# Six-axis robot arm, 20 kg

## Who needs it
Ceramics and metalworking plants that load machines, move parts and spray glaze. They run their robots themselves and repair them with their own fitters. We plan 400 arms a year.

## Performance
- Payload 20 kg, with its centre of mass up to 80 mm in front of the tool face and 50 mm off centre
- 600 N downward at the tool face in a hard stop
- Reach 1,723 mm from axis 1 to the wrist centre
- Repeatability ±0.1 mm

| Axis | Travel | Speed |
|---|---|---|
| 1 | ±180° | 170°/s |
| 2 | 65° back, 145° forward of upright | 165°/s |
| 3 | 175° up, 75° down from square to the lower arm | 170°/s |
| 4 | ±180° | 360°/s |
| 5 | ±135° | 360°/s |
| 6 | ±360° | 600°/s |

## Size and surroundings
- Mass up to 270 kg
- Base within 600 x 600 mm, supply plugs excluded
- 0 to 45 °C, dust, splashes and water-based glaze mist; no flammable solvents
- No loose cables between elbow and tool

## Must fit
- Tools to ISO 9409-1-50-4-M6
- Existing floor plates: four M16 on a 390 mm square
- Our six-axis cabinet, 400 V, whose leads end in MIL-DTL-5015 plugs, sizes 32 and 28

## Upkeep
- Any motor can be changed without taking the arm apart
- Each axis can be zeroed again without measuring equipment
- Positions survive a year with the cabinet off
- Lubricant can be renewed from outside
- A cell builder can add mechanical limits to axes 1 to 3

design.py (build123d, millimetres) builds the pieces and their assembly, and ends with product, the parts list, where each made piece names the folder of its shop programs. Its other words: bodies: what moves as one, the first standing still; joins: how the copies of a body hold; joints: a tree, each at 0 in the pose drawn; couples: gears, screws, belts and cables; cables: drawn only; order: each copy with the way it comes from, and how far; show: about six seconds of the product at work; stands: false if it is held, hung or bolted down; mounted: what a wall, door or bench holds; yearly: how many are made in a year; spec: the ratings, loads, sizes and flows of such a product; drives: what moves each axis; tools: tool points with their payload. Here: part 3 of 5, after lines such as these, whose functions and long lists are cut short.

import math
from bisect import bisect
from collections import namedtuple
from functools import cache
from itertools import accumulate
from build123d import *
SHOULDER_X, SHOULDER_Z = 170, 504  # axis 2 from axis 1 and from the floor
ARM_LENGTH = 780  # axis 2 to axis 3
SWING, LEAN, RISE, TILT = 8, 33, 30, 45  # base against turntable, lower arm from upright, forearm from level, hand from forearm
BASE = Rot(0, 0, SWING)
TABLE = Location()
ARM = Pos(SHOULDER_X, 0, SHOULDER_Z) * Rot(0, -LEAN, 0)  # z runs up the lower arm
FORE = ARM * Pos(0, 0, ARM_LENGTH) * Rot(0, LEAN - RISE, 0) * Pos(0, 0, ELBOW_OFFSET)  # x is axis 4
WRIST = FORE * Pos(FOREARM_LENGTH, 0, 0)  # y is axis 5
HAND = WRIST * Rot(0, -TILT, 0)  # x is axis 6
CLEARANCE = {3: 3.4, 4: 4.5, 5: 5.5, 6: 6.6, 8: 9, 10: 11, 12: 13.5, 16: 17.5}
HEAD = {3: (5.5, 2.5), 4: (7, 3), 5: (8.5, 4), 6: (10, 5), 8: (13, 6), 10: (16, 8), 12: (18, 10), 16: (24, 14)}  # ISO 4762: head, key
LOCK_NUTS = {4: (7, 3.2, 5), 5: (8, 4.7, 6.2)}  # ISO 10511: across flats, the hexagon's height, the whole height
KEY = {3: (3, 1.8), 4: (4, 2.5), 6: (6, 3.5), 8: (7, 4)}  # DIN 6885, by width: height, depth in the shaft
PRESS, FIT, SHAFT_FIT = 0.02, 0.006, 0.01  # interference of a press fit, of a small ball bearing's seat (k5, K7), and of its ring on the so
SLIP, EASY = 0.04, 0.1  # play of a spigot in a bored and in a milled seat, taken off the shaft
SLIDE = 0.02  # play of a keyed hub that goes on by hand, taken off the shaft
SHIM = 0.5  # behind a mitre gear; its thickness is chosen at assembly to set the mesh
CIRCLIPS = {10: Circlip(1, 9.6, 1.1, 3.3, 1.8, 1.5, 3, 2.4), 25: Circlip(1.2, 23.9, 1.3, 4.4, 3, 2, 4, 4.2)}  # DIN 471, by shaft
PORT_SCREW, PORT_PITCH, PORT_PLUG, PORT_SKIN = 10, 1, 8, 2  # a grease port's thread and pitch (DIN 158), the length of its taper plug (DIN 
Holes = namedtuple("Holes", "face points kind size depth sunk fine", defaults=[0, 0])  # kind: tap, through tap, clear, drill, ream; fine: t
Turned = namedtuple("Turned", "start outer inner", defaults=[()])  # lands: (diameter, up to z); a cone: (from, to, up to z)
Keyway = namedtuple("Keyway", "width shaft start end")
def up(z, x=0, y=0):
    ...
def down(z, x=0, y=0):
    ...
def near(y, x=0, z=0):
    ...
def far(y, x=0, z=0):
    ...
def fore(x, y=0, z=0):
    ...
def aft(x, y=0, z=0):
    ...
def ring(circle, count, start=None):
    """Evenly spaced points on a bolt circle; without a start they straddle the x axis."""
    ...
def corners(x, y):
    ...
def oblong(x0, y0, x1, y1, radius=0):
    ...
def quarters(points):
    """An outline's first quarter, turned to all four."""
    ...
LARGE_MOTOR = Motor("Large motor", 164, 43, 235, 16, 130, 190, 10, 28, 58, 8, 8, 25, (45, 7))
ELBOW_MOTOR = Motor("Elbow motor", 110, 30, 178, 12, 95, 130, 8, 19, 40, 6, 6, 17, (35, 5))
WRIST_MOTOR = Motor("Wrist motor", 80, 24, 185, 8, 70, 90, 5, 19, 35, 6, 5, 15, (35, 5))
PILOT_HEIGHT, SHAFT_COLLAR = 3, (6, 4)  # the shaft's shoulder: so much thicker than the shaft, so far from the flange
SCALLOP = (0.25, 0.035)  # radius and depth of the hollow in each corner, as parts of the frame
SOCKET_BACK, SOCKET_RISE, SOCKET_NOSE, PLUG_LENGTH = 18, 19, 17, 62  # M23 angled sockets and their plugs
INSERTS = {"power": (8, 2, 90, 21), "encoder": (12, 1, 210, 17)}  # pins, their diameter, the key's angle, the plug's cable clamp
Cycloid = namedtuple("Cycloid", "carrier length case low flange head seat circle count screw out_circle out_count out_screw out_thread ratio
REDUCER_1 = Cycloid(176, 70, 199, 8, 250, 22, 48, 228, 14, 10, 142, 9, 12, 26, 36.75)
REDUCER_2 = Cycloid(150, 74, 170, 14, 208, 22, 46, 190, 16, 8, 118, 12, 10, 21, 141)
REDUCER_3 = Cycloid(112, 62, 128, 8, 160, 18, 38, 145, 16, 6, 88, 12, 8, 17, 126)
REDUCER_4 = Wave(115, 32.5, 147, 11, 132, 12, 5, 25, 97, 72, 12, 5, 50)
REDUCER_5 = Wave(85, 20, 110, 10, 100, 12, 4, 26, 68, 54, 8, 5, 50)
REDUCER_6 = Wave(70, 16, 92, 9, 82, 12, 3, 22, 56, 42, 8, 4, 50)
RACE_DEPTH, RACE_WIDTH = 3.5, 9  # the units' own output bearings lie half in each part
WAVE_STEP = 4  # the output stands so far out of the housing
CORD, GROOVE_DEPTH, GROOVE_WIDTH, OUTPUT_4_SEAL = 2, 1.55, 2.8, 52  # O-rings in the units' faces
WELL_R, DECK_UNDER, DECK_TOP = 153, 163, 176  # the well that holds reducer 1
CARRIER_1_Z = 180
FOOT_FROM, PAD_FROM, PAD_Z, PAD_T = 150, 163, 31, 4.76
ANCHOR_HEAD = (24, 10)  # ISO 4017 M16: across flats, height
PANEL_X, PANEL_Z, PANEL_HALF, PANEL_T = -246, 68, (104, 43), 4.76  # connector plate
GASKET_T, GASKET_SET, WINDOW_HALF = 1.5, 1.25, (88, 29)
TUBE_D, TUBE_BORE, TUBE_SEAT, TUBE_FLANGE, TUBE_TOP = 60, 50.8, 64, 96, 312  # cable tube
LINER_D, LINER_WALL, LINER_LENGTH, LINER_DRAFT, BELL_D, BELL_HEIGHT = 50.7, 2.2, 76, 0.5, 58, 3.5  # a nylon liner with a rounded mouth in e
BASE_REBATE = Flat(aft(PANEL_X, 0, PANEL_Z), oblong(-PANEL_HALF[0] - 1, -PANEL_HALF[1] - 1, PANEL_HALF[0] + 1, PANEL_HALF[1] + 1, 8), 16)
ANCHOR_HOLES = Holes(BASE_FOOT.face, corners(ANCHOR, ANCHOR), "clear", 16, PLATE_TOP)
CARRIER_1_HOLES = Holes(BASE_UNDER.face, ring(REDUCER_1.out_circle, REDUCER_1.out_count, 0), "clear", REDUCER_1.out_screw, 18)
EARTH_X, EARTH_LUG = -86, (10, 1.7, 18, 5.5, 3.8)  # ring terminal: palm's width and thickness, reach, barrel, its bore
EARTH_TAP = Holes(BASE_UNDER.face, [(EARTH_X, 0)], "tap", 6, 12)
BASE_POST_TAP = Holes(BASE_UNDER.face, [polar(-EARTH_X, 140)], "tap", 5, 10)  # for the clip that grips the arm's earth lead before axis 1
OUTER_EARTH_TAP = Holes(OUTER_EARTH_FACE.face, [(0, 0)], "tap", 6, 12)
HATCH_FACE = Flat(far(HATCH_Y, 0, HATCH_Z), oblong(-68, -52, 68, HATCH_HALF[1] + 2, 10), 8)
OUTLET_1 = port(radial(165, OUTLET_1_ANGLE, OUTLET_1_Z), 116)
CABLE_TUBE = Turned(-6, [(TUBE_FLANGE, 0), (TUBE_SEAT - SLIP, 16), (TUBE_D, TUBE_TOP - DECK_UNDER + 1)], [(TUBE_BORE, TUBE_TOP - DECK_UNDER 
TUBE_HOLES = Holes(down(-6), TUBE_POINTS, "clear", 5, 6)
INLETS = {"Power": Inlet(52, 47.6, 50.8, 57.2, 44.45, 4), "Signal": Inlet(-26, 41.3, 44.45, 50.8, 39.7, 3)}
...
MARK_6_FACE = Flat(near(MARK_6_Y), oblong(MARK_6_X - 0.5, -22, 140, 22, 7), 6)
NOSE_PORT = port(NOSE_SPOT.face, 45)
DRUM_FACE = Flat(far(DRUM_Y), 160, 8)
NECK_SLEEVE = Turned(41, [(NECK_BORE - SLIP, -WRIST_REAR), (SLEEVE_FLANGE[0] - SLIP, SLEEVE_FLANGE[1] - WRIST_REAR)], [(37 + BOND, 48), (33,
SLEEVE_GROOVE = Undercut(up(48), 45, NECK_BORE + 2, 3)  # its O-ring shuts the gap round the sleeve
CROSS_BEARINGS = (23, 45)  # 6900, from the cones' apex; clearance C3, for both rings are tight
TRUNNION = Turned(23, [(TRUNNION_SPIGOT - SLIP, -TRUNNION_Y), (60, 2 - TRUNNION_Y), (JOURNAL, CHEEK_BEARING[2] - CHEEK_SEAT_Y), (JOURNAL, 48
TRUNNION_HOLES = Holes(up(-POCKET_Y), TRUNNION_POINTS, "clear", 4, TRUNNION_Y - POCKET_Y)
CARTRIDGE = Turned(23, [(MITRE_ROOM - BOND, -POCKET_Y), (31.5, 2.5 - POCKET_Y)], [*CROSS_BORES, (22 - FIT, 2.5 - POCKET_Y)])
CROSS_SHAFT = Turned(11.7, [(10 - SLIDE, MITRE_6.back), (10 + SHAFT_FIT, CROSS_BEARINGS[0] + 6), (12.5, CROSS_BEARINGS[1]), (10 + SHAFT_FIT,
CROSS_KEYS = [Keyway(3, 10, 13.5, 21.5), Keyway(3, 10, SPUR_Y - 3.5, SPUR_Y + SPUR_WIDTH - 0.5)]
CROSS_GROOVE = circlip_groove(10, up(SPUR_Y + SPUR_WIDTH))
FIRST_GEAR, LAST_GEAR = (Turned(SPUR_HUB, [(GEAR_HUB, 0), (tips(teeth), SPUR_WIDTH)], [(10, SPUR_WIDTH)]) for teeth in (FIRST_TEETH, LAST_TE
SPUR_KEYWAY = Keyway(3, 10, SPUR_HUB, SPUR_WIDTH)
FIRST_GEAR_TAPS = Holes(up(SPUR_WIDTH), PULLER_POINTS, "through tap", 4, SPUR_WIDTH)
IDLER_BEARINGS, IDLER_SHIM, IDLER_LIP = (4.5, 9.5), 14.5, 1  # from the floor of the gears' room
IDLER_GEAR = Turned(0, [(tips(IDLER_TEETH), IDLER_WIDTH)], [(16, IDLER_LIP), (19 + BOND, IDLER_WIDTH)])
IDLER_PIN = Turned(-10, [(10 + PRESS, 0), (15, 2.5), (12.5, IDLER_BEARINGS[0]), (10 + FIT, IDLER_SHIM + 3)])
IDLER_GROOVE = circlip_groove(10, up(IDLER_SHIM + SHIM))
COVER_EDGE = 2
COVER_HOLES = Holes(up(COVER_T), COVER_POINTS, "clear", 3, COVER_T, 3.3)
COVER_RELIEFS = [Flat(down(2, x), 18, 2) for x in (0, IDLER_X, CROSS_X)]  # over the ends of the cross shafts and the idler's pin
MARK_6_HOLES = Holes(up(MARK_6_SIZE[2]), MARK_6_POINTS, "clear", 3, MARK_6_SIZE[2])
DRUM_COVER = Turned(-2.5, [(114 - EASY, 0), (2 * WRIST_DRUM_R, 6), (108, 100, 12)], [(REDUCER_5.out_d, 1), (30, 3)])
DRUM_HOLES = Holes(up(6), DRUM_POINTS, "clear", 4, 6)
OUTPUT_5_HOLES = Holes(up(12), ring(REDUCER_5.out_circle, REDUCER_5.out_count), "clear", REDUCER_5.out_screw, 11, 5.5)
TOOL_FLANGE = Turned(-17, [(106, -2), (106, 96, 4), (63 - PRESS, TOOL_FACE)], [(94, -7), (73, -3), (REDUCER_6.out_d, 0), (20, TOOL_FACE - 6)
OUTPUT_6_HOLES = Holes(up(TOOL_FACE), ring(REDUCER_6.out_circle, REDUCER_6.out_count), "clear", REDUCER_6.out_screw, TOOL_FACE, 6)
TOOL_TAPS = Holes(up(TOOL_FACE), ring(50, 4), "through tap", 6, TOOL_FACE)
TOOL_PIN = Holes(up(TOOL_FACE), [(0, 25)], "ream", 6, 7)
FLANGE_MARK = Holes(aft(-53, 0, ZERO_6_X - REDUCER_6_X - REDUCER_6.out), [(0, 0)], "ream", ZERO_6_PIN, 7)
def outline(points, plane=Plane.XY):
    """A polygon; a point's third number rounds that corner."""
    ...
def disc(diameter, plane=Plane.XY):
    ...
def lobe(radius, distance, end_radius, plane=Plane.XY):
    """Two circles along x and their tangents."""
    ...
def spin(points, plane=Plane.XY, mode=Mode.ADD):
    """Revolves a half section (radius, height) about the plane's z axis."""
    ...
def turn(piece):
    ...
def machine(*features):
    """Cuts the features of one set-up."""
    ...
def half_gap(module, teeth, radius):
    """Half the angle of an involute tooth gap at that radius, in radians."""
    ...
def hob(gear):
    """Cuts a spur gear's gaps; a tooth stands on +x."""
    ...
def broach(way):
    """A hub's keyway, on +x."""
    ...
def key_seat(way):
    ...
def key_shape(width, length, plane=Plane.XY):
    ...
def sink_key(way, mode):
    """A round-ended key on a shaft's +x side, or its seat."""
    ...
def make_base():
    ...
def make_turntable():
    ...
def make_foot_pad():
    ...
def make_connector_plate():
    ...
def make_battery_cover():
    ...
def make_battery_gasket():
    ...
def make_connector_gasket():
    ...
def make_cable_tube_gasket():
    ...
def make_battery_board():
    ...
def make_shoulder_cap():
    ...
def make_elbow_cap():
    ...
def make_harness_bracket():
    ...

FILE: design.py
# ------------------------------------------------------------------ milled pieces
def make_rim_block():
    length, width, thick = BAR_SIZE
    with BuildPart() as block:
        extrude(outline(oblong(-length / 2, -width / 2, length / 2, width / 2, 2)), thick)
        machine(BAR_HOLES)
    return block.part


def plate_seal_line(aside=0):
    """The middle of the motor plate's O-ring, or a line so far outside it."""
    return outline(CASE_MOUTH).outer_wire().offset_2d(PLATE_LAND + aside)


def make_motor_plate():
    width, depth = PLATE_GROOVE
    with BuildPart() as plate:
        extrude(outline(PLATE_OUTLINE), PLATE_T)
        with BuildSketch():
            add(Face(plate_seal_line(width / 2)))
            add(Face(plate_seal_line(-width / 2)), mode=Mode.SUBTRACT)
        extrude(amount=depth, mode=Mode.SUBTRACT)
        machine(*PLATE_PILOTS, PLATE_HOLES, PLATE_MOTOR_TAPS, PLATE_POST_TAP, PLATE_JACKS, PLATE_BEARING, PLATE_PIN_SEATS)
    return plate.part


def make_side_cover():
    with BuildPart() as cover:
        extrude(lobe(*COVER_SHAPE), COVER_T)
        fillet(cover.edges().group_by(Axis.Z)[-1], COVER_EDGE)
        machine(COVER_HOLES, *COVER_RELIEFS)
    return cover.part


# ------------------------------------------------------------------ plastic pieces
def make_cable_liner():
    r, bell, slope = LINER_D / 2, BELL_D / 2, math.tan(math.radians(LINER_DRAFT))
    tip = r - slope * LINER_LENGTH
    with BuildPart() as liner:
        spin([(tip - LINER_WALL, -LINER_LENGTH), (tip, -LINER_LENGTH), (r, 0), (bell, 0), (bell - 0.1, BELL_HEIGHT, 1), (r - LINER_WALL + slope * BELL_HEIGHT, BELL_HEIGHT, 4.5)])
    return liner.part


def make_trunk_holder():  # each trunk is pushed past its throat
    width, length, height = HOLDER_SIZE
    with BuildPart() as holder:
        with BuildSketch(near(length / 2)):
            add(outline(oblong(-width / 2, 0, width / 2, height, 2)))
            for d, x in TRUNKS.values():
                with Locations((x, HOLDER_REACH)):
                    Circle(d / 2, mode=Mode.SUBTRACT)
                    Rectangle(0.8 * d, height, align=(Align.CENTER, Align.MIN), mode=Mode.SUBTRACT)
        extrude(amount=length)
        flats, thick = NUT_M6
        extrude(outline(oblong(-flats / 2 - 0.2, -6, flats / 2 + 0.2, length), up(HOLDER_NUT_Z)), thick + 0.4, mode=Mode.SUBTRACT)
        extrude(disc(CLEARANCE[6]), HOLDER_NUT_Z + thick + 6, mode=Mode.SUBTRACT)
    return holder.part


# ------------------------------------------------------------------ turned pieces and gears
def turned(piece, *features, teeth=None, keyway=None, key_seats=()):
    with BuildPart() as part:
        turn(piece)
        machine(*features)
        if keyway:
            broach(keyway)
        if teeth:
            hob(teeth)
        for way in key_seats:
            sink_key(way, Mode.SUBTRACT)
    return part.part


def make_cable_tube():
    return turned(CABLE_TUBE, TUBE_HOLES)


def make_centre_gear():
    return turned(CENTRE_GEAR, CENTRE_GEAR_HOLES, teeth=CENTRE_TEETH)


def make_axis_1_pinion():
    return turned(PINION_1, teeth=PINION_1_TEETH, keyway=PINION_1_KEYWAY)


def make_long_peg():
    return turned(LONG_PEG, *peg_flats(LONG_PEG))


def make_short_peg():
    return turned(SHORT_PEG, *peg_flats(SHORT_PEG))


def wrist_pinion(axis):
    return turned(PINIONS[axis], teeth=PINION_TEETH[axis], keyway=PINION_KEYWAY)


def make_large_washer():
    return turned(LARGE_WASHER)


def make_small_washer():
    return turned(SMALL_WASHER)


def make_axis_4_pinion():
    return wrist_pinion(4)


def make_axis_5_pinion():
    return wrist_pinion(5)


def make_axis_6_pinion():
    return wrist_pinion(6)


def make_axis_4_wheel():
    return turned(WHEELS[4], WHEEL_4_HOLES, teeth=WHEEL_TEETH)


def make_axis_5_wheel():
    return turned(WHEELS[5], teeth=WHEEL_TEETH, keyway=WHEEL_KEYWAYS[5])


def make_axis_6_wheel():
    return turned(WHEELS[6], WHEEL_6_TAPS, teeth=WHEEL_TEETH, keyway=WHEEL_KEYWAYS[6])


def make_forearm_hub():
    return turned(FOREARM_HUB, HUB_HOLES, HUB_TAPS, HUB_PIN, HUB_MARK)


def make_outer_shaft():
    return turned(OUTER_SHAFT, *OUTER_GROOVES, key_seats=OUTER_KEYS)


def make_inner_shaft():
    return turned(INNER_SHAFT, INNER_GROOVE, key_seats=INNER_KEYS)


def make_neck_sleeve():
    return turned(NECK_SLEEVE, SLEEVE_GROOVE)


def make_trunnion():
    return turned(TRUNNION, TRUNNION_HOLES)


def make_bearing_cartridge():
    return turned(CARTRIDGE)


def make_cross_shaft():
    return turned(CROSS_SHAFT, CROSS_GROOVE, key_seats=CROSS_KEYS)


def make_first_gear():
    return turned(FIRST_GEAR, FIRST_GEAR_TAPS, teeth=FIRST_TEETH, keyway=SPUR_KEYWAY)


def make_idler_gear():
    return turned(IDLER_GEAR, teeth=IDLER_TEETH)


def make_last_gear():
    return turned(LAST_GEAR, teeth=LAST_TEETH, keyway=SPUR_KEYWAY)


def make_idler_pin():
    return turned(IDLER_PIN, IDLER_GROOVE)


def make_drum_cover():
    return turned(DRUM_COVER, DRUM_HOLES, OUTPUT_5_HOLES)


def make_tool_flange():
    return turned(TOOL_FLANGE, OUTPUT_6_HOLES, TOOL_TAPS, TOOL_PIN, FLANGE_MARK)


# ------------------------------------------------------------------ bought units
def motor_holes(m):
    return Holes(up(m.flange), ring(m.circle, 4), "clear", m.screw, m.flange)


def motor_tap(m):
    return Holes(down(-m.reach), [(0, 0)], "tap", m.tapped, 3 * m.tapped)


def motor_rooms(m):
    """Radius and ends of the rooms of rotor, brake, encoder and front bearing."""
    return [(round(r * m.frame), round(a * m.length), round(b * m.length)) for r, a, b in ((0.28, 0.12, 0.54), (0.36, 0.64, 0.79), (0.26, 0.83, 0.95), (0.21, 0.03, 0.09))]


def motor_bearing_shifts(m):
    return 0, round(0.53 * m.length)


def groove(pilot, plane):
    spin(oblong(pilot / 2 + 1, -GROOVE_DEPTH, pilot / 2 + 1 + GROOVE_WIDTH, 0), plane, Mode.SUBTRACT)


@cache
def make_motor_stator(m):
    half, flat = m.frame / 2, m.frame / 2 - m.corner
    with BuildPart() as stator:
        extrude(outline(oblong(-half, -half, half, half, round(m.frame / 16))), m.flange)
        extrude(disc(m.pilot - SLIP), -PILOT_HEIGHT)
        rotor, brake, encoder, (race, front, back) = motor_rooms(m)
        seams = (m.flange, round(0.6 * m.length), encoder[1], m.length - 2)
        extrude(outline(quarters([(half - 1, -flat + 0.5), (half - 1, flat - 0.5)])), seams[-1])
        for low, high in zip(seams, seams[1:]):  # stator pack, brake housing, encoder cap
            extrude(outline(quarters([(half, -flat, 5), (half, flat, 5)]), up(low + 1)), high - low - 1)
        with BuildSketch(up(m.flange)):  # the corners are hollowed, over the flange's screws
            with PolarLocations((half + flat) / math.sqrt(2) + (SCALLOP[0] - SCALLOP[1]) * m.frame, 4, 45):
                Circle(SCALLOP[0] * m.frame)
        extrude(amount=m.length, mode=Mode.SUBTRACT)
        extrude(disc(round(0.88 * m.frame)), m.length)
        with BuildSketch(up(m.length - 2)):  # the heads of the encoder cap's screws
            with Locations(*quarters([(half - 6, flat - 2), (flat - 2, half - 6)])):
                Circle(round(m.frame / 20) / 2)
        extrude(amount=1.5)
        extrude(outline(oblong(-m.plugs - 11, -half, m.plugs + 11, 0, 2), up(m.length - SOCKET_BACK - 14)), 28)
        extrude(disc(m.shaft + 0.6, up(-PILOT_HEIGHT)), PILOT_HEIGHT + encoder[2], mode=Mode.SUBTRACT)
        extrude(disc(m.shaft + SHAFT_COLLAR[0] + 0.6, up(-PILOT_HEIGHT)), PILOT_HEIGHT + front, mode=Mode.SUBTRACT)
        extrude(disc(m.seal[0], up(-PILOT_HEIGHT)), m.seal[1], mode=Mode.SUBTRACT)
        for radius, low, high in (rotor, brake, encoder, *((race, front + z, back + z) for z in motor_bearing_shifts(m))):
            extrude(disc(2 * radius, up(low)), high - low, mode=Mode.SUBTRACT)
        groove(m.pilot, down(0))
        machine(motor_holes(m))
    return stator.part


@cache
def make_motor_rotor(m):
    (radius, low, high), _, encoder, (_, front, _) = motor_rooms(m)
    with BuildPart() as rotor:
        turn(Turned(-m.reach, [(m.shaft - 0.01, -SHAFT_COLLAR[1]), (m.shaft + SHAFT_COLLAR[0], front - 0.5), (m.shaft - 0.01, low + 0.5), (2 * radius - 1, high - 0.5), (m.shaft, encoder[2] - 1)]))
        sink_key(Keyway(m.key, m.shaft, 3 - m.reach, -14), Mode.ADD)
        machine(motor_tap(m))
    return rotor.part


@cache
def make_motor_ring(m, k):
    """The brake (1), the encoder (2) or a bearing (3)."""
    radius, low, high = motor_rooms(m)[k]
    return turned(Turned(low, [(2 * radius, high)], [(m.shaft + (0.05 if k == 3 else 0.6), high)]))


def socket_place(m, side):
    return Plane((side * m.plugs, -m.frame / 2, m.length - SOCKET_BACK), (0, 0, -1), (0, -1, 0)).location


@cache
def make_motor_socket(kind):
    """The power insert has 8 thick pins and the encoder insert 12 thin ones, and their keys lie apart: neither takes the other's plug."""
    pins, pin, key, _ = INSERTS[kind]
    mouth = fore(SOCKET_NOSE + 9, 0, SOCKET_RISE)
    with BuildPart() as socket:
        extrude(outline(oblong(-12.5, -12.5, 12.5, 12.5, 3)), 3)
        extrude(disc(20), SOCKET_RISE)
        spin([(0, -13), (12.5, -13, 4), (12.5, SOCKET_NOSE), (11.5, SOCKET_NOSE), (11.5, SOCKET_NOSE + 9), (0, SOCKET_NOSE + 9)], fore(0, 0, SOCKET_RISE))
        extrude(disc(18, mouth), -7, mode=Mode.SUBTRACT)
        with BuildSketch(mouth.offset(-7)):
            with PolarLocations(5.5, pins):
                Circle(pin / 2)
            with PolarLocations(8.5, 1, key):
                Rectangle(2, 2)
        extrude(amount=6)
    return socket.part


@cache
def make_motor_plug(kind):
    clamp = INSERTS[kind][3]
    return turned(Turned(0, [(26, 20), (22, 23), (24, 48), (clamp - 2, 54), (clamp, PLUG_LENGTH)], [(23, 10)]))


def case_holes(r):
    return Holes(down(r.head), ring(r.circle, r.count), "clear", r.screw, r.seat - r.head)


def carrier_taps(r):
    return Holes(down(0), ring(r.out_circle, r.out_count, 0 if r.out_count % 2 else None), "tap", r.out_screw, r.out_thread)


def races(unit):
    """Diameter and levels of a cycloidal reducer's two angular-contact bearings, or of a strain wave unit's crossed roller bearing."""
    return (unit.carrier, (unit.low + 4, unit.seat - 2)) if isinstance(unit, Cycloid) else (unit.out_d, (5,))


def race_seats(unit, play=0):
    diameter, levels = races(unit)
    for z in levels:
        spin(oblong(diameter / 2 - RACE_DEPTH - play, z - play, diameter / 2 + RACE_DEPTH, z + RACE_WIDTH + play), mode=Mode.SUBTRACT)


def make_output_bearing(diameter):
    return turned(Turned(0, [(diameter + 2 * RACE_DEPTH, RACE_WIDTH)], [(diameter - 2 * RACE_DEPTH, RACE_WIDTH)]))


def make_cycloid_case(r, *pins):
    with BuildPart() as case:
        turn(Turned(r.low, [(r.case - SLIP, r.head), (r.flange, r.seat), (r.case - SLIP, r.seat + 18)], [(r.carrier + 0.4, r.seat + 18)]))
        groove(r.case, up(r.seat))
        race_seats(r)
        machine(case_holes(r), *pins)
    return case.part


def carrier_seal(r):
    """The O-ring lies inside the screw circle, so that no grease reaches the screws' holes."""
    return r.out_circle - 3 * r.out_screw


def make_cycloid_carrier(r, bores):
    with BuildPart() as carrier:
        turn(Turned(0, [(r.carrier - SLIP, r.length)], bores))
        groove(carrier_seal(r), down(0))
        race_seats(r, SLIP)
        machine(carrier_taps(r))
    return carrier.part


CASE_3_PIN_SEATS = Holes(up(REDUCER_3.seat), CASE_3_PINS.points, "ream", 8 + PRESS, REDUCER_3.seat - REDUCER_3.head)
SLEEVE_1_TAPS = Holes(up(CENTRE_GEAR_Z - CARRIER_1_Z), ring(SLEEVE_1[2], SLEEVE_1[3]), "tap", 6, 12)
CARRIER_BORES = {1: [(SLEEVE_1[1], 55.5), (SLEEVE_1[0] + 0.6, REDUCER_1.length)], 2: [(26.6, 32.5), (44.6, REDUCER_2.length)], 3: [(20.6, REDUCER_3.length - 1), (32.6, REDUCER_3.length)]}

# the input gears of axes 2 and 3 come with their reducers: motor, its face from the carrier's, the screw's seat, stem, sleeve
INPUT_GEARS = {2: (LARGE_MOTOR, CARRIER_2_Y - MOTOR_2_Y, 12, 26, 44), 3: (ELBOW_MOTOR, CARRIER_3_Y - MOTOR_3_Y, 12, 20, 32)}


def make_reducer_1_input():
    top = SLEEVE_1_TAPS.face.origin.Z
    return turned(Turned(56, [(SLEEVE_1[0] - SLIP, top)], [(SLEEVE_1[1], top)]), SLEEVE_1_TAPS)


def make_input_gear(axis):
    m, face, seat, stem, sleeve = INPUT_GEARS[axis]
    piece = Turned(seat, [(stem, face - m.reach - 4), (sleeve, face - 7)], [(CLEARANCE[m.tapped], face - m.reach), (m.shaft, face - 7)])
    return turned(piece, keyway=Keyway(m.key, m.shaft, face - m.reach, face - 7))


def wave_holes(w):
    return Holes(up(w.thick), ring(w.circle, w.count), "clear", w.screw, w.thick)


def wave_taps(w):
    return Holes(up(w.out), ring(w.out_circle, w.out_count), "tap", w.out_screw, 2 * w.out_screw)


def make_wave_housing(w, shaft, mouth=None):
    with BuildPart() as housing:
        turn(Turned(-w.depth, [(w.body - SLIP, 0), (w.flange, w.thick), (w.body, w.out - WAVE_STEP)], [((mouth or shaft) + 0.6, 2 - w.depth), (shaft + 0.6, 2), (w.out_d + 0.4, w.out - WAVE_STEP)]))
        groove(w.body, down(0))
        race_seats(w)
        machine(wave_holes(w))
    return housing.part


def make_wave_output(w, shaft, through=False):
    with BuildPart() as output:
        turn(Turned(2.3, [(w.out_d - SLIP, w.out)], [(shaft + 0.6, w.out if through else w.out - 8)]))
        if through:
            groove(OUTPUT_4_SEAL, up(w.out))
        race_seats(w, SLIP)
        machine(wave_taps(w))
    return output.part


INPUT_4_TAPS = Holes(down(INPUT_4[4]), ring(INPUT_4[2], INPUT_4[3]), "tap", 4, 5)
# the shafts of reducers 5 and 6: diameter inside, the mitre gear on it, its apex from the seat; the gear's shim lies on a collar
INPUT_COLLAR = 4
WAVE_SHAFTS = {5: (REDUCER_5, 30, MITRE_5B, -REDUCER_5_Y), 6: (REDUCER_6, 24, MITRE_SHORT, CROSS_X - REDUCER_6_X)}
INPUT_KEYS = {k: Keyway(gear.key, gear.bore, apex + gear.back - 0.5 - length, apex + gear.back - 0.5) for (k, (_, _, gear, apex)), length in zip(WAVE_SHAFTS.items(), (10, 8))}


def make_reducer_4_input():
    return turned(Turned(INPUT_4[4], [(INPUT_4[0] - SLIP, -REDUCER_4.depth - 0.4), (44, REDUCER_4.out - 1)], [(INPUT_4[1], REDUCER_4.out - 1)]), INPUT_4_TAPS)


def mitre_point(g, distance, height):
    """Radius and z of a point on a mitre gear: along the pitch cone, and above it in modules."""
    h = height * g.module * distance / (g.module * g.teeth / math.sqrt(2))
    return (distance + h) / math.sqrt(2), (distance - h) / math.sqrt(2)


def mitre_front(g):
    return mitre_point(g, g.module * g.teeth / math.sqrt(2) - g.face, -1.25)[1]


def make_wave_input(axis):
    w, inside, gear, apex = WAVE_SHAFTS[axis]
    with BuildPart() as shaft:
        turn(Turned(min(apex + mitre_front(gear), INPUT_KEYS[axis].start - 1), [(gear.bore - SLIDE, apex + gear.back + SHIM), (gear.bore + INPUT_COLLAR, 2.1 - w.depth), (inside, w.out - 8.1)]))
        sink_key(INPUT_KEYS[axis], Mode.SUBTRACT)
    return shaft.part


@cache
def make_mitre(g):
    heel = g.module * g.teeth / math.sqrt(2)
    toe, virtual = heel - g.face, g.teeth * math.sqrt(2)
    with BuildPart() as gear:
        rim = mitre_point(g, heel, -2.2)
        bore = g.bore / 2  # H7
        spin([(bore, mitre_front(g)), mitre_point(g, toe, -1.25), mitre_point(g, toe, 1), mitre_point(g, heel, 1), rim, (g.hub / 2, rim[1]), (g.hub / 2, g.back), (bore, g.back)])
        ends = []
        for distance in (toe - 0.6, heel + 0.6):
            flank = []
            for height in (-1.3, -0.6, 0, 0.6, 1.2):
                r, z = mitre_point(g, distance, height)
                wide = (heel + height * g.module) * half_gap(g.module, virtual, heel + height * g.module) * distance / heel + 0.04
                flank.append((r, wide, z))
            ends.append(Wire.make_polygon([*flank, *[(r, -w, z) for r, w, z in flank[::-1]]]))
        gap = Solid.make_loft(ends, ruled=True)
        add([Rot(0, 0, 360 * (k + 0.5) / g.teeth) * gap for k in range(g.teeth)], mode=Mode.SUBTRACT)
        broach(Keyway(g.key, g.bore, 0, g.back))
    return gear.part


def make_inlet(kind):
    i = INLETS[kind]
    with BuildPart() as inlet:
        turn(Turned(-INLET_DEPTH, [(i.barrel - 2, 10 - INLET_DEPTH), (i.barrel - 7, -25), (i.barrel, 0), (i.nose, 20)]))
        extrude(outline(oblong(-i.flange / 2, -i.flange / 2, i.flange / 2, i.flange / 2, 4)), INLET_FLANGE)
        extrude(disc(i.barrel - 3, up(20)), -16, mode=Mode.SUBTRACT)
        with BuildSketch(up(4)):
            with PolarLocations(i.barrel / 2 - 8, 12):
                Circle(1.2)
        extrude(amount=9)
        extrude(outline(oblong(-1.5, i.barrel / 2 - 3.5, 1.5, i.barrel / 2), up(4)), 15)  # the key
        machine(inlet_holes(kind))
    return inlet.part


def inlet_holes(kind):
    i = INLETS[kind]
    return Holes(up(INLET_FLANGE), corners(i.square / 2, i.square / 2), "clear", i.screw, INLET_FLANGE)


EARTH_BAR_TAPS = Holes(down(0), EARTH_BAR_POINTS, "through tap", 5, EARTH_BAR[2])


def make_earth_bar():
    width, length, height = EARTH_BAR
    with BuildPart() as bar:
        extrude(outline(oblong(-width / 2, -length / 2, width / 2, length / 2, 1)), height)
        with BuildSketch(up(height)):
            with GridLocations(6, 7, 2, 5):
                Circle(2.2)
        extrude(amount=-7, mode=Mode.SUBTRACT)
        machine(EARTH_BAR_TAPS)
    return bar.part


def make_cable_entry():
    with BuildPart() as frame:
        with BuildSketch():
            RectangleRounded(*ENTRY_SIZE[:2], 4)
            for x in LEAD_POINTS.values():
                for row, lead in ((LEAD_ROW, POWER_D), (-LEAD_ROW, SIGNAL_D)):
                    with Locations((x - BOX_MIDDLE, row)):
                        Circle(lead / 2 + 0.4, mode=Mode.SUBTRACT)
            with Locations((EARTH_LEAD[0] - BOX_MIDDLE, EARTH_LEAD[1])):
                Circle(EARTH_D / 2 + 0.2, mode=Mode.SUBTRACT)
        extrude(amount=ENTRY_SIZE[2])
        machine(ENTRY_HOLES)
    return frame.part


BLOCK_TAPS = Holes(down(0), BLOCK_POINTS, "tap", 4, 9)


def make_connector_block():
    with BuildPart() as block:
        extrude(outline(oblong(BOX_MIDDLE - 32, -BLOCK_HALF, BOX_MIDDLE + 32, BLOCK_HALF, 2)), 58)
        machine(BLOCK_TAPS)
    return block.part


# ------------------------------------------------------------------ standard parts
@cache
def make_screw(size, length):  # ISO 4762
    head, key = HEAD[size]
    tip = min(0.12 * size, 0.6)
    with BuildPart() as screw:
        spin([(0, -length), (size / 2 - tip, -length), (size / 2, tip - length), (size / 2, 0), (head / 2, 0), (head / 2, 0.9 * size), (head / 2 - 0.1 * size, size), (0, size)])
        with BuildSketch(up(size)):
            RegularPolygon(key / 2, 6, major_radius=False)
        extrude(amount=-0.55 * size, mode=Mode.SUBTRACT)
    return screw.part


@cache
def make_anchor_bolt(size, length):
    flats, height = ANCHOR_HEAD
    with BuildPart() as bolt:
        with BuildSketch():
            RegularPolygon(flats / 2, 6, major_radius=False)
        extrude(amount=height)
        spin([(0, 0), (flats / 2 + 3, 0), (flats / 2 + 3, height - 2), (flats / 2 - 0.5, height), (0, height)], mode=Mode.INTERSECT)
        spin(oblong(0, -length, size / 2, 0))
    return bolt.part


@cache
def make_grease_plug():  # DIN 906, as it sits: the taper of 1:16 binds in the port's thread from midway up, where it takes the port's size
    r, lead = PORT_SCREW / 2, 0.6 * PORT_PITCH
    small = r - (PORT_PLUG / 2 - lead) / 16 / 2
    with BuildPart() as plug:
        spin([(0, -PORT_PLUG), (small - lead, -PORT_PLUG), (small, lead - PORT_PLUG), (r, -PORT_PLUG / 2), (r, -lead), (r - lead, 0), (0, 0)])
        with BuildSketch():
            RegularPolygon(2.5, 6, major_radius=False)
        extrude(amount=-4, mode=Mode.SUBTRACT)
    return plug.part


@cache
def make_dowel(d, length):  # ISO 2338 and ISO 8734
    return turned(Turned(0, [(d, length)]))


@cache
def make_circlip(shaft):  # DIN 471
    c = CIRCLIPS[shaft]
    inner, across = c.groove / 2, (c.gap + c.wide) / 2
    below = math.sqrt((inner + c.lug - c.hole) ** 2 - across ** 2)
    with BuildPart() as circlip:
        with BuildSketch():
            with Locations((0, 0.2 * c.back)):
                Circle(inner + 0.8 * c.back)
            with Locations((-across, -0.6 * inner), (across, -0.6 * inner)):
                Rectangle(c.wide, inner + c.lug, align=(Align.CENTER, Align.MAX))
            Circle(inner + c.lug, mode=Mode.INTERSECT)
            Circle(inner, mode=Mode.SUBTRACT)
            Rectangle(c.gap, inner + 2 * c.lug, align=(Align.CENTER, Align.MAX), mode=Mode.SUBTRACT)
            with Locations((-across, -below), (across, -below)):
                Circle(c.hole / 2, mode=Mode.SUBTRACT)
        extrude(amount=c.thick)
    return circlip.part


@cache
def make_key(width, length):  # DIN 6885 A
    with BuildPart() as key:
        extrude(key_shape(width, length), KEY[width][0])
    return key.part


@cache
def make_bearing_ring(bore, outside, width, inner, balls=False):
    """With balls, their row is drawn as one bead on the inner ring, in the outer ring's track"""
    race = bore + 0.32 * (outside - bore)
    low, high = (bore / 2, race / 2) if inner else (race / 2 + 0.22, outside / 2)
    with BuildPart() as bearing:
        spin([(low, 0.3), (low + 0.3, 0), (high, 0), (high, width), (low + 0.3, width), (low, width - 0.3)] if inner else
             [(low, 0), (high - 0.3, 0), (high, 0.3), (high, width - 0.3), (high - 0.3, width), (low, width)])
        if balls:
            with Locations((0, 0, width / 2)):
                Torus(race / 2, (outside - bore) / 10 + (0 if inner else 0.1), mode=Mode.ADD if inner else Mode.SUBTRACT)
    return bearing.part


@cache
def make_shaft_seal(shaft, outside, width):  # DIN 3760 A; the lip faces +z
    r, room = shaft / 2, (outside - shaft) / 2
    case = [(0.93, 0), (1, 0.1), (1, 0.9), (0.93, 1), (0.76, 1), (0.72, 0.95), (0.72, 0.28)]
    lip = [(0.3, 0.28), (0.25, 0.42), (0.3, 0.56), (0.4, 0.66), (0.36, 0.88), (0.3, 0.95), (0.23, 0.95), (0, 0.72), (0.205, 0.28), (0.22, 0)]
    with BuildPart() as seal:
        spin([*[(r + a * room, b * width) for a, b in case], *[(r + a * width, b * width) for a, b in lip]])
    return seal.part


@cache
def make_o_ring(bore):
    with BuildPart() as o_ring:
        Torus((bore + CORD) / 2, CORD / 2)
    return o_ring.part


def make_plate_o_ring():  # as it lies in its groove
    line = plate_seal_line()
    with BuildPart() as o_ring:
        with BuildSketch(Plane(line @ 0, (0, 0, 1), line % 0)):
            Circle(PLATE_CORD / 2)
        sweep(path=line)
    return o_ring.part


@cache
def make_grease_nipple():  # DIN 71412 A, M6
    with BuildPart() as nipple:
        spin([(0, -5.5), (2.5, -5.5), (3, -5), (3, 0), (2.2, 3), (2.2, 5.5), (3.25, 7.5), (1.6, 10.5), (0, 10.5)])
        with BuildSketch():
            RegularPolygon(3.5, 6, major_radius=False)
        extrude(amount=3)
    return nipple.part


@cache
def make_screw_plug():  # DIN 908 M10 x 1
    with BuildPart() as plug:
        spin([(0, -8), (4.3, -8), (5, -7.3), (5, -1.5), (4.2, -1.5), (4.2, 0), (7, 0), (7, 2.5), (6.5, 3), (0, 3)])
        with BuildSketch(up(3)):
            RegularPolygon(2.5, 6, major_radius=False)
        extrude(amount=-5, mode=Mode.SUBTRACT)
    return plug.part


@cache
def make_earth_lug():
    width, thick, reach, barrel, bore = EARTH_LUG
    with BuildPart() as lug:
        extrude(lobe(width / 2, reach - 8, barrel / 2), thick)
        Hole(3.2)
        spin(oblong(0, reach - 8, barrel / 2, reach), fore(0, 0, barrel / 2 + 0.1))
        extrude(disc(bore, fore(reach, 0, barrel / 2 + 0.1)), -7, mode=Mode.SUBTRACT)
    return lug.part


@cache
def make_holder_nut():  # ISO 4032 M6
    flats, thick = NUT_M6
    with BuildPart() as nut:
        with BuildSketch():
            RegularPolygon(flats / 2, 6, major_radius=False)
        extrude(amount=thick)
        spin([(3, 0), (flats / 2, 0), (6, 0.6), (6, thick - 0.6), (flats / 2, thick), (3, thick)], mode=Mode.INTERSECT)
    return nut.part


@cache
def make_lock_nut(size):  # ISO 10511
    flats, hexagon, height = LOCK_NUTS[size]
    collar = flats / 2 - 0.2
    with BuildPart() as nut:
        with BuildSketch():
            RegularPolygon(flats / 2, 6, major_radius=False)
        extrude(amount=hexagon)
        spin([(0, hexagon), (collar, hexagon), (collar, height - 0.5), (collar - 0.5, height), (0, height)])
        Hole(size / 2)
    return nut.part


@cache
def make_shim(bore, outside):
    with BuildPart() as shim:
        spin(oblong(bore / 2 + 0.05, 0, outside / 2, SHIM))
    return shim.part


@cache
def make_standoff():
    with BuildPart() as standoff:
        with BuildSketch():
            RegularPolygon(2.75, 6, major_radius=False)
            Circle(1.5, mode=Mode.SUBTRACT)
        extrude(amount=STANDOFF)
    return standoff.part


@cache
def make_grommet(panel):
    """Slit rubber with a hole that grips each cable: one stands on each side of a joint's free loop."""
    hole, lip = GROMMET_HOLE / 2, GROMMET_LIP
    with BuildPart() as grommet:
        spin([(0, -lip), (hole - 0.5, -lip), (hole + 1.2, -0.5), (hole + 1.2, 0), (hole, 0), (hole, panel), (hole + 4, panel), (hole + 4, panel + lip, 1), (0, panel + lip)])
        for diameter, x in TRUNKS.values():
            with Locations((x, 0)):
                Hole(diameter / 2)
        with Locations(EARTH_WAY):
            Hole(EARTH_D / 2)
    return grommet.part


def clip_eye(d):
    """Where a cable lies in its clip, from the screw's seat."""
    return d / 2 + CLIP_REACH, 0, d / 2 + CLIP_BAND


@cache
def make_cable_clip(d):  # a rubber-lined P-clip; the cable runs along y
    x, _, z = clip_eye(d)
    with BuildPart() as clip:
        extrude(outline([(-6, -CLIP_WIDTH / 2, 4), (x, -CLIP_WIDTH / 2), (x, CLIP_WIDTH / 2), (-6, CLIP_WIDTH / 2, 4)]), CLIP_FOOT)
        Hole(CLEARANCE[5] / 2)
        spin(oblong(d / 2, -CLIP_WIDTH / 2, d / 2 + CLIP_BAND - 0.1, CLIP_WIDTH / 2), far(0, x, z))
    return clip.part


def post_tap(kind):
    return Holes(up(POSTS[kind][3]), [(0, 0)], "tap", 5, 10)


def make_post(kind):  # a hexagonal spacer M5, male and female
    with BuildPart() as post:
        with BuildSketch():
            RegularPolygon(5, 6, major_radius=False)
        extrude(amount=POSTS[kind][3])
        turn(Turned(-8, [(5, 1)]))
        machine(post_tap(kind))
    return post.part


# ------------------------------------------------------------------ where everything sits
def at(frame, plane, angle=0):
    return frame * plane.location * Rot(0, 0, angle)


def meshed(angle, teeth, others, toward=0):
    """The turn of a gear that meshes with one turned by angle, which sees it in the direction toward."""
    return toward + 180 + 180 / others - (angle - toward) * teeth / others


def wrist_motor_face(axis):
    y, down_z = MOTOR_POINTS[axis]
    return aft(MOTOR_X, y, -down_z)


PINION_1_TURN = meshed(MOTOR_1_ANGLE, CENTRE_TEETH.teeth, PINION_1_TEETH.teeth, MOTOR_1_ANGLE)
PINION_TURN = 180 / PINION_COUNT
CROSS_TURN = 180 / MITRE_6.teeth - TILT
IDLER_TURN = meshed(CROSS_TURN, FIRST_TEETH.teeth, IDLER_TEETH.teeth)
LAST_TURN = meshed(IDLER_TURN, IDLER_TEETH.teeth, LAST_TEETH.teeth)
INPUT_6_TURN = meshed(LAST_TURN, MITRE_NOSE.teeth, MITRE_NOSE.teeth)
INPUT_5_TURN = 180 / MITRE_5B.teeth

# each motor: its size, its face, the side that its plugs take, the turn of its rotor
MOTORS = {1: (LARGE_MOTOR, at(TABLE, MOTOR_1_FACE.face), -90, PINION_1_TURN), 2: (LARGE_MOTOR, at(TABLE, MOTOR_2_FACE.face), 0, 0),
          3: (ELBOW_MOTOR, at(FORE, MOTOR_3_FACE.face), 90, 0),
          **{k: (WRIST_MOTOR, at(FORE, wrist_motor_face(k)), side, -PINION_TURN) for k, side in ((4, -90), (5, 180), (6, -90))}}
STATORS = {k: face * Rot(0, 0, side) for k, (_, face, side, _) in MOTORS.items()}
ROTORS = {k: face * Rot(0, 0, angle) for k, (_, face, _, angle) in MOTORS.items()}
SOCKETS = {k: [STATORS[k] * socket_place(MOTORS[k][0], side) for side in (1, -1)] for k in MOTORS}
PLUGS = {k: [at(socket, fore(SOCKET_NOSE, 0, SOCKET_RISE)) for socket in SOCKETS[k]] for k in MOTORS}
CASES = {1: at(TABLE, up(CARRIER_1_Z), MOTOR_1_ANGLE), 2: at(TABLE, near(CARRIER_2_Y, SHOULDER_X, SHOULDER_Z)), 3: at(FORE, near(CARRIER_3_Y, 0, AXIS_3))}
CARRIERS = {1: at(BASE, up(CARRIER_1_Z)), 2: at(ARM, near(CARRIER_2_Y)), 3: at(ARM, near(CARRIER_3_Y, 0, ARM_LENGTH))}
WAVES = {4: at(FORE, fore(REDUCER_4_X)), 5: at(WRIST, far(REDUCER_5_Y)), 6: at(HAND, fore(REDUCER_6_X))}
PANEL_AT = at(BASE, aft(PANEL_X - GASKET_SET, 0, PANEL_Z))
INLET_AT = {kind: at(PANEL_AT, up(PANEL_T, inlet.at)) for kind, inlet in INLETS.items()}
EARTH_BAR_PLACE = at(PANEL_AT, down(0, EARTH_BAR_AT))
HATCH_AT = at(BASE, HATCH_FACE.face.offset(GASKET_SET))
BOARD_PLACE = at(HATCH_AT, down(-STANDOFF))
TUBE_AT = at(BASE, up(DECK_UNDER - 1 - GASKET_SET))
LINERS_AT = [at(TUBE_AT, up(CABLE_TUBE.outer[-1][1])), at(TUBE_AT, down(CABLE_TUBE.start))]
CENTRE_GEAR_AT = at(TABLE, up(CENTRE_GEAR_Z), MOTOR_1_ANGLE)
PINION_1_AT = at(TABLE, up(PINION_1_Z, *MOTOR_1_XY), PINION_1_TURN)
BAR_AT, BRACKET_AT = at(TABLE, BAR_FACE.face), at(TABLE, BRACKET_FACE.face)
CAPS_AT = [at(ARM, face.face) for face in CAP_FACES]
HOLDERS_AT = [at(ARM, near(y - HOLDER_WALL, 0, along)) for along, y in HOLDERS]
PLATE_AT = at(FORE, ELBOW_REAR.face)
PINIONS_AT = {k: at(FORE, fore(PINION_X, y, -down_z), PINION_TURN) for k, (y, down_z) in MOTOR_POINTS.items()}
WASHERS_AT = {1: at(PINION_1_AT, down(PINION_1_SEAT)), **{k: at(place, up(PINION_SEAT)) for k, place in PINIONS_AT.items()}}
WHEELS_AT = {k: at(FORE, fore(x)) for k, x in WHEEL_X.items()}
BOX_AT = at(FORE, BOX_FACE.face)
BOX_CLIPS_AT = at(BOX_AT, BOX_CLIP_HOLE.face)
# each length of post stands once on the turntable; a long one hangs under the base's deck, and a short one stands on the motor plate
POSTS_AT = {kind: [at(TABLE, spot.face), at(frame, tap.face) * Pos(*tap.points[0])] for kind, spot, frame, tap in zip(POSTS, POST_SPOTS, (BASE, PLATE_AT), (BASE_POST_TAP, PLATE_POST_TAP))}
LONG_TOPS, SHORT_TOPS = ([place * Pos(0, 0, POSTS[kind][3]) for place in POSTS_AT[kind]] for kind in POSTS)
# each size of clip: the cable's diameter, its body, and its places; the first two hold the leads of motors 1 and 2, the last two those of motor 5
CLIPS = {"Power": (11, "turntable", [LONG_TOPS[0] * Rot(0, 0, 90), SHORT_TOPS[0] * Rot(0, 0, -90)]),
         "Signal": (7, "turntable", [at(LONG_TOPS[0], up(CLIP_FOOT), -90), at(TABLE, CLIP_FACE.face, 90)]),
         "Earth": (EARTH_D, "base", [LONG_TOPS[1] * Rot(0, 0, 90)]),
         "Wrist power": (POWER_D, "elbow", [BOX_CLIPS_AT * Rot(0, 0, 90), SHORT_TOPS[1] * Rot(0, 0, -125)]),
         "Wrist signal": (SIGNAL_D, "elbow", [at(BOX_CLIPS_AT, up(CLIP_FOOT), -90)])}
ENTRY_WALL_AT, TRUNK_WALL_AT, LIPS_AT = at(BOX_AT, near(BOX_T - WALL_Y)), at(BOX_AT, near(WALL_Y)), at(BOX_AT, LIP_HOLES.face)
LID_AT, ENTRY_AT = at(LIPS_AT, up(GASKET_SET)), at(ENTRY_WALL_AT, WALL_HOLES.face)
GROMMETS_AT = [*CAPS_AT, at(BOX_AT, far(WALL_Y - BOX_T, TRUNK_X, ENTRY_Z))]
MARK_4_AT, MARK_6_AT = at(FORE, MARK_4_FACE.face), at(HAND, MARK_6_FACE.face)
HUB_AT, SHAFTS_AT, TRUNNION_AT = at(FORE, fore(HUB_X)), at(WRIST, aft(0)), at(WRIST, near(0))
CROSS_AT = [at(HAND, near(0), CROSS_TURN), at(HAND, near(0, CROSS_X), LAST_TURN)]
IDLER_AT = at(HAND, near(POCKET_Y, IDLER_X))
DRIVEN_AT = {5: at(WRIST, far(0), INPUT_5_TURN), 6: at(HAND, fore(CROSS_X), INPUT_6_TURN)}  # the mitres on the reducers' shafts
# behind the four mitres of axis 6, under its two keyed spur gears, and on the idler's pin
SMALL_SHIMS = [*((place, MITRE_6.back) for place in (SHAFTS_AT, *CROSS_AT)), (DRIVEN_AT[6], MITRE_SHORT.back), *((place, -POCKET_Y) for place in CROSS_AT), (IDLER_AT, IDLER_SHIM)]
INPUTS_AT = {k: WAVES[k] * Rot(0, 0, angle) for k, angle in ((5, INPUT_5_TURN), (6, INPUT_6_TURN))}
COVER_AT, DRUM_AT, TOOL_AT = at(HAND, near(CHEEK_Y - GASKET_SET)), at(HAND, DRUM_FACE.face), WAVES[6] * Pos(0, 0, REDUCER_6.out)
PORTS_AT = [at(frame, holes.face.offset(-PORT_SKIN)) for frame, holes in ((BASE, OUTLET_1[0]), *((ARM, outlet[0]) for outlet in OUTLETS), *((WRIST, holes) for holes in HEAD_PORTS), (HAND, NOSE_PORT[0]))]


def lug_place(frame, tap, angle, lift=0):
    return frame * tap.face.location * Pos(*tap.points[0], lift) * Rot(0, 0, angle)


# each ring terminal lies on bare metal under a screw of its own: the screw's name, the terminal's place, the screw's length, its body
LUGS = {"Earth screw": (lug_place(BASE, EARTH_TAP, 180), 12, "base"), "Supply earth screw": (lug_place(BASE, OUTER_EARTH_TAP, 90), 12, "base"),
        "Shoulder earth screw": (lug_place(ARM, ARM_EARTH_TAPS[0], 30), 10, "lower arm"), "Arm earth screw": (lug_place(ARM, ARM_EARTH_TAPS[1], 102), 10, "lower arm"),
        "Box earth screw": (lug_place(FORE, BOX_EARTH_TAP, 180, BOX_T), 16, "elbow"), "Elbow earth screw": (lug_place(FORE, ELBOW_EARTH_TAP, -90), 14, "elbow")}


def seat(face, size):
    return Holes(face, [(0, 0)], "clear", size, 0)


# All socket screws are grade 12.9 and go in with thread locker; plugs and nipples go in with thread sealant.
# Those that go into the aluminium castings engage 2 diameters or more and are tightened to only 1, 2.5, 5, 8 and 20 N m (M3, M4, M5, M6, M8).
# Those of reducer 3's case engage 2.5 diameters and get the reducer's full 15 N m: their friction holds 1,450 N m against a peak of 1,029, and the dowels alone hold a shock of 2,060.
# The two that hold the nylon trunk holders get 0.8 N m, which puts 15 MPa under their nuts.
# The motor plate and the neck sleeve are each sealed by an O-ring
# each set of screws: the place of the piece that they clamp, its holes, their length, the body that they belong to
SCREWS = {
    "Anchor bolt": (BASE, ANCHOR_HOLES._replace(face=up(PAD_Z + PAD_T)), 35, "base"),
    "Carrier 1 screw": (BASE, CARRIER_1_HOLES, 40, "base"),
    "Cable tube screw": (TUBE_AT, TUBE_HOLES, 14, "base"),
    **{name: (place, seat(up(EARTH_LUG[1]), EARTH_TAP.size), length, owner) for name, (place, length, owner) in LUGS.items()},
    "Connector plate screw": (PANEL_AT, PANEL_HOLES, 14, "base"),
    "Power inlet screw": (INLET_AT["Power"], inlet_holes("Power"), 8, "base"),
    "Signal inlet screw": (INLET_AT["Signal"], inlet_holes("Signal"), 8, "base"),
    "Earth bar screw": (PANEL_AT, EARTH_BAR_HOLES, 12, "base"),
    "Earth clip screw": (LONG_TOPS[1], seat(up(CLIP_FOOT), 5), 8, "base"),
    "Battery cover screw": (HATCH_AT, HATCH_HOLES, 14, "base"),
    "Standoff screw": (HATCH_AT, STANDOFF_HOLES, 8, "base"),
    "Board screw": (BOARD_PLACE, BOARD_HOLES._replace(size=3), 6, "base"),
    "Case 1 screw": (CASES[1], case_holes(REDUCER_1), 40, "turntable"),
    "Centre gear screw": (CENTRE_GEAR_AT, CENTRE_GEAR_HOLES, 20, "centre gear"),
    "Pinion 1 screw": (WASHERS_AT[1], seat(up(LARGE_WASHER.outer[0][1]), LARGE_MOTOR.tapped), 25, "rotor 1"),
    "Motor 1 screw": (STATORS[1], motor_holes(LARGE_MOTOR), 30, "turntable"),
    "Motor 2 screw": (STATORS[2], motor_holes(LARGE_MOTOR), 30, "turntable"),
    "Rim block screw": (BAR_AT, BAR_HOLES, 12, "turntable"),
    "Bracket screw": (BRACKET_AT, BRACKET_HOLES, 14, "turntable"),
    "Long post screw": (LONG_TOPS[0], seat(up(2 * CLIP_FOOT), 5), 10, "turntable"),
    "Short post screw": (SHORT_TOPS[0], seat(up(CLIP_FOOT), 5), 8, "turntable"),
    "Ring clip screw": (at(TABLE, CLIP_FACE.face), seat(up(CLIP_FOOT), 5), 10, "turntable"),
    "Case 2 screw": (CASES[2], case_holes(REDUCER_2), 35, "turntable"),
    "Input gear 2 screw": (CASES[2], seat(down(INPUT_GEARS[2][2]), LARGE_MOTOR.tapped), 45, "rotor 2"),
    "Carrier 2 screw": (ARM, CARRIER_HOLES[0], 35, "lower arm"),
    "Carrier 3 screw": (ARM, CARRIER_HOLES[1], 30, "lower arm"),
    **{f"{name} holder screw": (ARM, holes, 25, "lower arm") for name, holes in zip(("Lower", "Upper"), HOLDER_SCREW_HOLES)},
    "Shoulder cap screw": (CAPS_AT[0], CAP_HOLES[0], 12, "lower arm"),
    "Elbow cap screw": (CAPS_AT[1], CAP_HOLES[1], 12, "lower arm"),
    "Case 3 screw": (CASES[3], case_holes(REDUCER_3), 35, "elbow"),
    "Input gear 3 screw": (CASES[3], seat(down(INPUT_GEARS[3][2]), ELBOW_MOTOR.tapped), 65, "rotor 3"),
    "Motor 3 screw": (STATORS[3], motor_holes(ELBOW_MOTOR), 30, "elbow"),
    "Motor 4 screw": (STATORS[4], motor_holes(WRIST_MOTOR), 16, "elbow"),
    "Motor 5 screw": (STATORS[5], motor_holes(WRIST_MOTOR), 16, "elbow"),
    "Motor 6 screw": (STATORS[6], motor_holes(WRIST_MOTOR), 16, "elbow"),

    "Motor plate screw": (PLATE_AT, PLATE_HOLES, 20, "elbow"),
    **{f"Pinion {k} screw": (WASHERS_AT[k], seat(up(SMALL_WASHER.outer[0][1]), WRIST_MOTOR.tapped), 16, f"rotor {k}") for k in (4, 5, 6)},
    "Reducer 4 screw": (WAVES[4], wave_holes(REDUCER_4), 25, "elbow"),
    "Wheel 4 screw": (WHEELS_AT[4], WHEEL_4_HOLES, 10, "input 4"),
    "Cable box screw": (BOX_AT, FLOOR_HOLES[0], 14, "elbow"),
    "Connector block screw": (BOX_AT, FLOOR_HOLES[1], 8, "elbow"),
    "Cable entry screw": (ENTRY_AT, ENTRY_HOLES, 16, "elbow"),
    "Box clip screw": (BOX_CLIPS_AT, seat(up(2 * CLIP_FOOT), 5), 14, "elbow"),
    "Plate clip screw": (SHORT_TOPS[1], seat(up(CLIP_FOOT), 5), 8, "elbow"),
    "Lid screw": (LID_AT, LID_HOLES, 14, "elbow"),
    "Axis 4 mark screw": (MARK_4_AT, MARK_4_HOLES, 14, "elbow"),
    "Hub screw": (HUB_AT, HUB_HOLES, 20, "forearm"),
    "Forearm screw": (FORE, FLANGE_HOLES._replace(face=FLANGE_BACK.face), 30, "forearm"),
    "Collar screw": (FORE, COLLAR_HOLES._replace(face=COLLAR_BACK.face), 40, "forearm"),
    "Trunnion screw": (TRUNNION_AT, TRUNNION_HOLES, 25, "forearm"),
    "Reducer 5 screw": (WAVES[5], wave_holes(REDUCER_5), 20, "forearm"),
    "Drum screw": (DRUM_AT, DRUM_HOLES, 16, "hand"),
    "Output 5 screw": (DRUM_AT, OUTPUT_5_HOLES, 12, "hand"),
    "Side cover screw": (COVER_AT, COVER_HOLES, 10, "hand"),
    "Reducer 6 screw": (WAVES[6], wave_holes(REDUCER_6), 16, "hand"),
    "Axis 6 mark screw": (MARK_6_AT, MARK_6_HOLES, 8, "hand"),
    "Tool flange screw": (TOOL_AT, OUTPUT_6_HOLES, 12, "flange"),
}
# each size of ball bearing: its sizes, and for each one its place, the piece round it and the piece in it
BEARINGS = {
    "Centre gear bearing": ((80, 100, 10), [(CENTRE_GEAR_AT * Pos(0, 0, 22), "Turntable-1", "Centre gear-1")]),
    "Cheek bearing": (CHEEK_BEARING, [(at(HAND, near(CHEEK_SEAT_Y)), "Tilting housing-1", "Trunnion-1")]),
    "Outer shaft bearing": ((25, 37, 7), [(HUB_AT * Pos(0, 0, HUB_BEARING[0]), "Forearm hub-1", "Outer shaft-1"), (SHAFTS_AT * Pos(0, 0, NECK_SLEEVE.start), "Neck sleeve-1", "Outer shaft-1")]),
    "Inner shaft bearing": ((10, 19, 5), [(PLATE_AT, "Motor plate-1", "Inner shaft-1"), (SHAFTS_AT * Pos(0, 0, OUTER_SHAFT.start), "Outer shaft-1", "Inner shaft-1")]),
    "Cross shaft bearing": ((10, 22, 6), [(place * Pos(0, 0, z), housing, f"Cross shaft-{k + 1}") for k, (place, housing) in enumerate(zip(CROSS_AT, ("Trunnion-1", "Bearing cartridge-1"))) for z in CROSS_BEARINGS]),
    "Idler bearing": ((10, 19, 5), [(IDLER_AT * Pos(0, 0, z), "Idler gear-1", "Idler pin-1") for z in IDLER_BEARINGS]),
}
# one ring of these slides in its seat, because another bearing locates the axis
FLOATS = {"Centre gear bearing": "outer", "Cheek bearing": "inner", "Outer shaft bearing": "inner", "Inner shaft bearing": "inner"}
# each size of O-ring: its bore, and for each one the face whose groove holds it
O_RINGS = {
    "Carrier 1 O-ring": (carrier_seal(REDUCER_1) + 2, [at(CARRIERS[1], down(0))]), "Case 1 O-ring": (REDUCER_1.case + 2, [at(CASES[1], up(REDUCER_1.seat))]),
    "Carrier 2 O-ring": (carrier_seal(REDUCER_2) + 2, [at(CARRIERS[2], down(0))]), "Case 2 O-ring": (REDUCER_2.case + 2, [at(CASES[2], up(REDUCER_2.seat))]),
    "Carrier 3 O-ring": (carrier_seal(REDUCER_3) + 2, [at(CARRIERS[3], down(0))]), "Case 3 O-ring": (REDUCER_3.case + 2, [at(CASES[3], up(REDUCER_3.seat))]),
    **{f"Reducer {k} O-ring": (w.body + 2, [at(WAVES[k], down(0))]) for k, w in ((4, REDUCER_4), (5, REDUCER_5), (6, REDUCER_6))}, "Hub O-ring": (OUTPUT_4_SEAL + 2, [HUB_AT]),
    "Trunnion O-ring": (TRUNNION_SEAL + 2, [at(WRIST, TRUNNION_FACE.face)]),
    **{f"{m.name} O-ring": (m.pilot + 2, [at(STATORS[k], down(0)) for k in MOTORS if MOTORS[k][0] is m]) for m in (LARGE_MOTOR, ELBOW_MOTOR, WRIST_MOTOR)},
}


def screws(name, make=make_screw):
    place, holes, length, _ = SCREWS[name]
    return [place * holes.face.location * Pos(x, y, -holes.sunk) * make(holes.size, length) for x, y in holes.points]


def rings(name, inner):
    sizes, places = BEARINGS[name]
    return [place * make_bearing_ring(*sizes, inner, name in (*FLOATS, "Cross shaft bearing")) for place, _, _ in places]


def o_rings(name):
    bore, faces = O_RINGS[name]
    return [face * Pos(0, 0, -GROOVE_DEPTH / 2) * make_o_ring(bore) for face in faces]


def sized(m):
    return [k for k in MOTORS if MOTORS[k][0] is m]


def motor_bearings(m):
    return [STATORS[k] * Pos(0, 0, z) * make_motor_ring(m, 3) for k in sized(m) for z in motor_bearing_shifts(m)]


def motor_seals(m):
    """Each lies flush in the pilot and runs on the shaft's shoulder, its lip toward the grease."""
    return [at(STATORS[k], down(m.seal[1] - PILOT_HEIGHT)) * make_shaft_seal(m.shaft + SHAFT_COLLAR[0], *m.seal) for k in sized(m)]


def output_bearings(place, unit):
    diameter, levels = races(unit)
    return [place * Pos(0, 0, z) * make_output_bearing(diameter) for z in levels]


def dowels(frame, holes, length=16):
    return [frame * holes.face.location * Pos(x, y, 0.5 - holes.depth) * make_dowel(round(holes.size), length) for x, y in holes.points]


def clips(kind):
    diameter, _, places = CLIPS[kind]
    return [place * make_cable_clip(diameter) for place in places]


def keys(place, ways):
    return [place * key_seat(way).location * make_key(way.width, way.end - way.start) for way in ways]


if __name__ == "__main__":
    foot_pad, cross_shaft, small_washer = make_foot_pad(), make_cross_shaft(), make_small_washer()
    cable_liner, trunk_holder, shoulder_cap, elbow_cap = make_cable_liner(), make_trunk_holder(), make_shoulder_cap(), make_elbow_cap()
    assembly = Compound(children=[
        BASE * make_base(),  # Base-1
        *[at(BASE, up(PAD_Z), 90 * k) * foot_pad for k in range(4)],  # Foot pad
        TUBE_AT * make_cable_tube(),  # Cable tube-1
        TUBE_AT * make_cable_tube_gasket(),  # Cable tube gasket-1
        *[place * cable_liner for place in LINERS_AT],  # Cable liner
        *[place * make_earth_lug() for place, _, _ in LUGS.values()],  # Earth lug
        at(BASE, BASE_REBATE.face) * make_connector_gasket(),  # Connector gasket-1
        PANEL_AT * make_connector_plate(),  # Connector plate-1
        INLET_AT["Power"] * make_inlet("Power"),  # Power inlet-1
        INLET_AT["Signal"] * make_inlet("Signal"),  # Signal inlet-1
        EARTH_BAR_PLACE * make_earth_bar(),  # Earth bar-1
        at(BASE, HATCH_FACE.face) * make_battery_gasket(),  # Battery gasket-1
        HATCH_AT * make_battery_cover(),  # Battery cover-1
        *[HATCH_AT * Pos(x, y, -STANDOFF) * make_standoff() for x, y in STANDOFF_HOLES.points],  # Standoff
        BOARD_PLACE * make_battery_board(),  # Battery board-1
        TABLE * make_turntable(),  # Turntable-1
        CASES[1] * make_cycloid_case(REDUCER_1),  # Reducer 1 case-1
        CARRIERS[1] * make_cycloid_carrier(REDUCER_1, CARRIER_BORES[1]),  # Reducer 1 carrier-1
        CASES[1] * make_reducer_1_input(),  # Reducer 1 input-1
        *output_bearings(CASES[1], REDUCER_1),  # Reducer 1 bearing
        *o_rings("Carrier 1 O-ring"),  # Carrier 1 O-ring
        *o_rings("Case 1 O-ring"),  # Case 1 O-ring
        CASES[2] * make_cycloid_case(REDUCER_2),  # Reducer 2 case-1
        CARRIERS[2] * make_cycloid_carrier(REDUCER_2, CARRIER_BORES[2]),  # Reducer 2 carrier-1
        CASES[2] * make_input_gear(2),  # Reducer 2 input-1
        *output_bearings(CASES[2], REDUCER_2),  # Reducer 2 bearing
        *o_rings("Carrier 2 O-ring"),  # Carrier 2 O-ring
        *o_rings("Case 2 O-ring"),  # Case 2 O-ring
        CASES[3] * make_cycloid_case(REDUCER_3, CASE_3_PIN_SEATS),  # Reducer 3 case-1
        *dowels(FORE, CASE_3_PINS, 24),  # Case dowel
        CARRIERS[3] * make_cycloid_carrier(REDUCER_3, CARRIER_BORES[3]),  # Reducer 3 carrier-1
        CASES[3] * make_input_gear(3),  # Reducer 3 input-1
        *output_bearings(CASES[3], REDUCER_3),  # Reducer 3 bearing
        *o_rings("Carrier 3 O-ring"),  # Carrier 3 O-ring
        *o_rings("Case 3 O-ring"),  # Case 3 O-ring
        CENTRE_GEAR_AT * make_centre_gear(),  # Centre gear-1
        *rings("Centre gear bearing", False),  # Centre gear bearing outer ring
        *rings("Centre gear bearing", True),  # Centre gear bearing inner ring
        at(TABLE, down(CASE_1_Z + TABLE_BORE.steps[3][1])) * make_shaft_seal(TUBE_D, 80, 8),  # Cable tube seal-1
        PINION_1_AT * make_axis_1_pinion(),  # Axis 1 pinion-1
        WASHERS_AT[1] * make_large_washer(),  # Large washer-1
        BAR_AT * make_rim_block(),  # Rim block-1
        BRACKET_AT * make_harness_bracket(),  # Harness bracket-1
        *[place * make_post("Long") for place in POSTS_AT["Long"]],  # Long post
        *[place * make_post("Short") for place in POSTS_AT["Short"]],  # Short post
        *clips("Power"),  # Power clip
        *clips("Signal"),  # Signal clip
        *clips("Earth"),  # Earth clip
        *clips("Wrist power"),  # Wrist power clip
        *clips("Wrist signal"),  # Wrist signal clip
        at(TABLE, PEG_FLATS[0].face) * make_long_peg(),  # Long peg-1
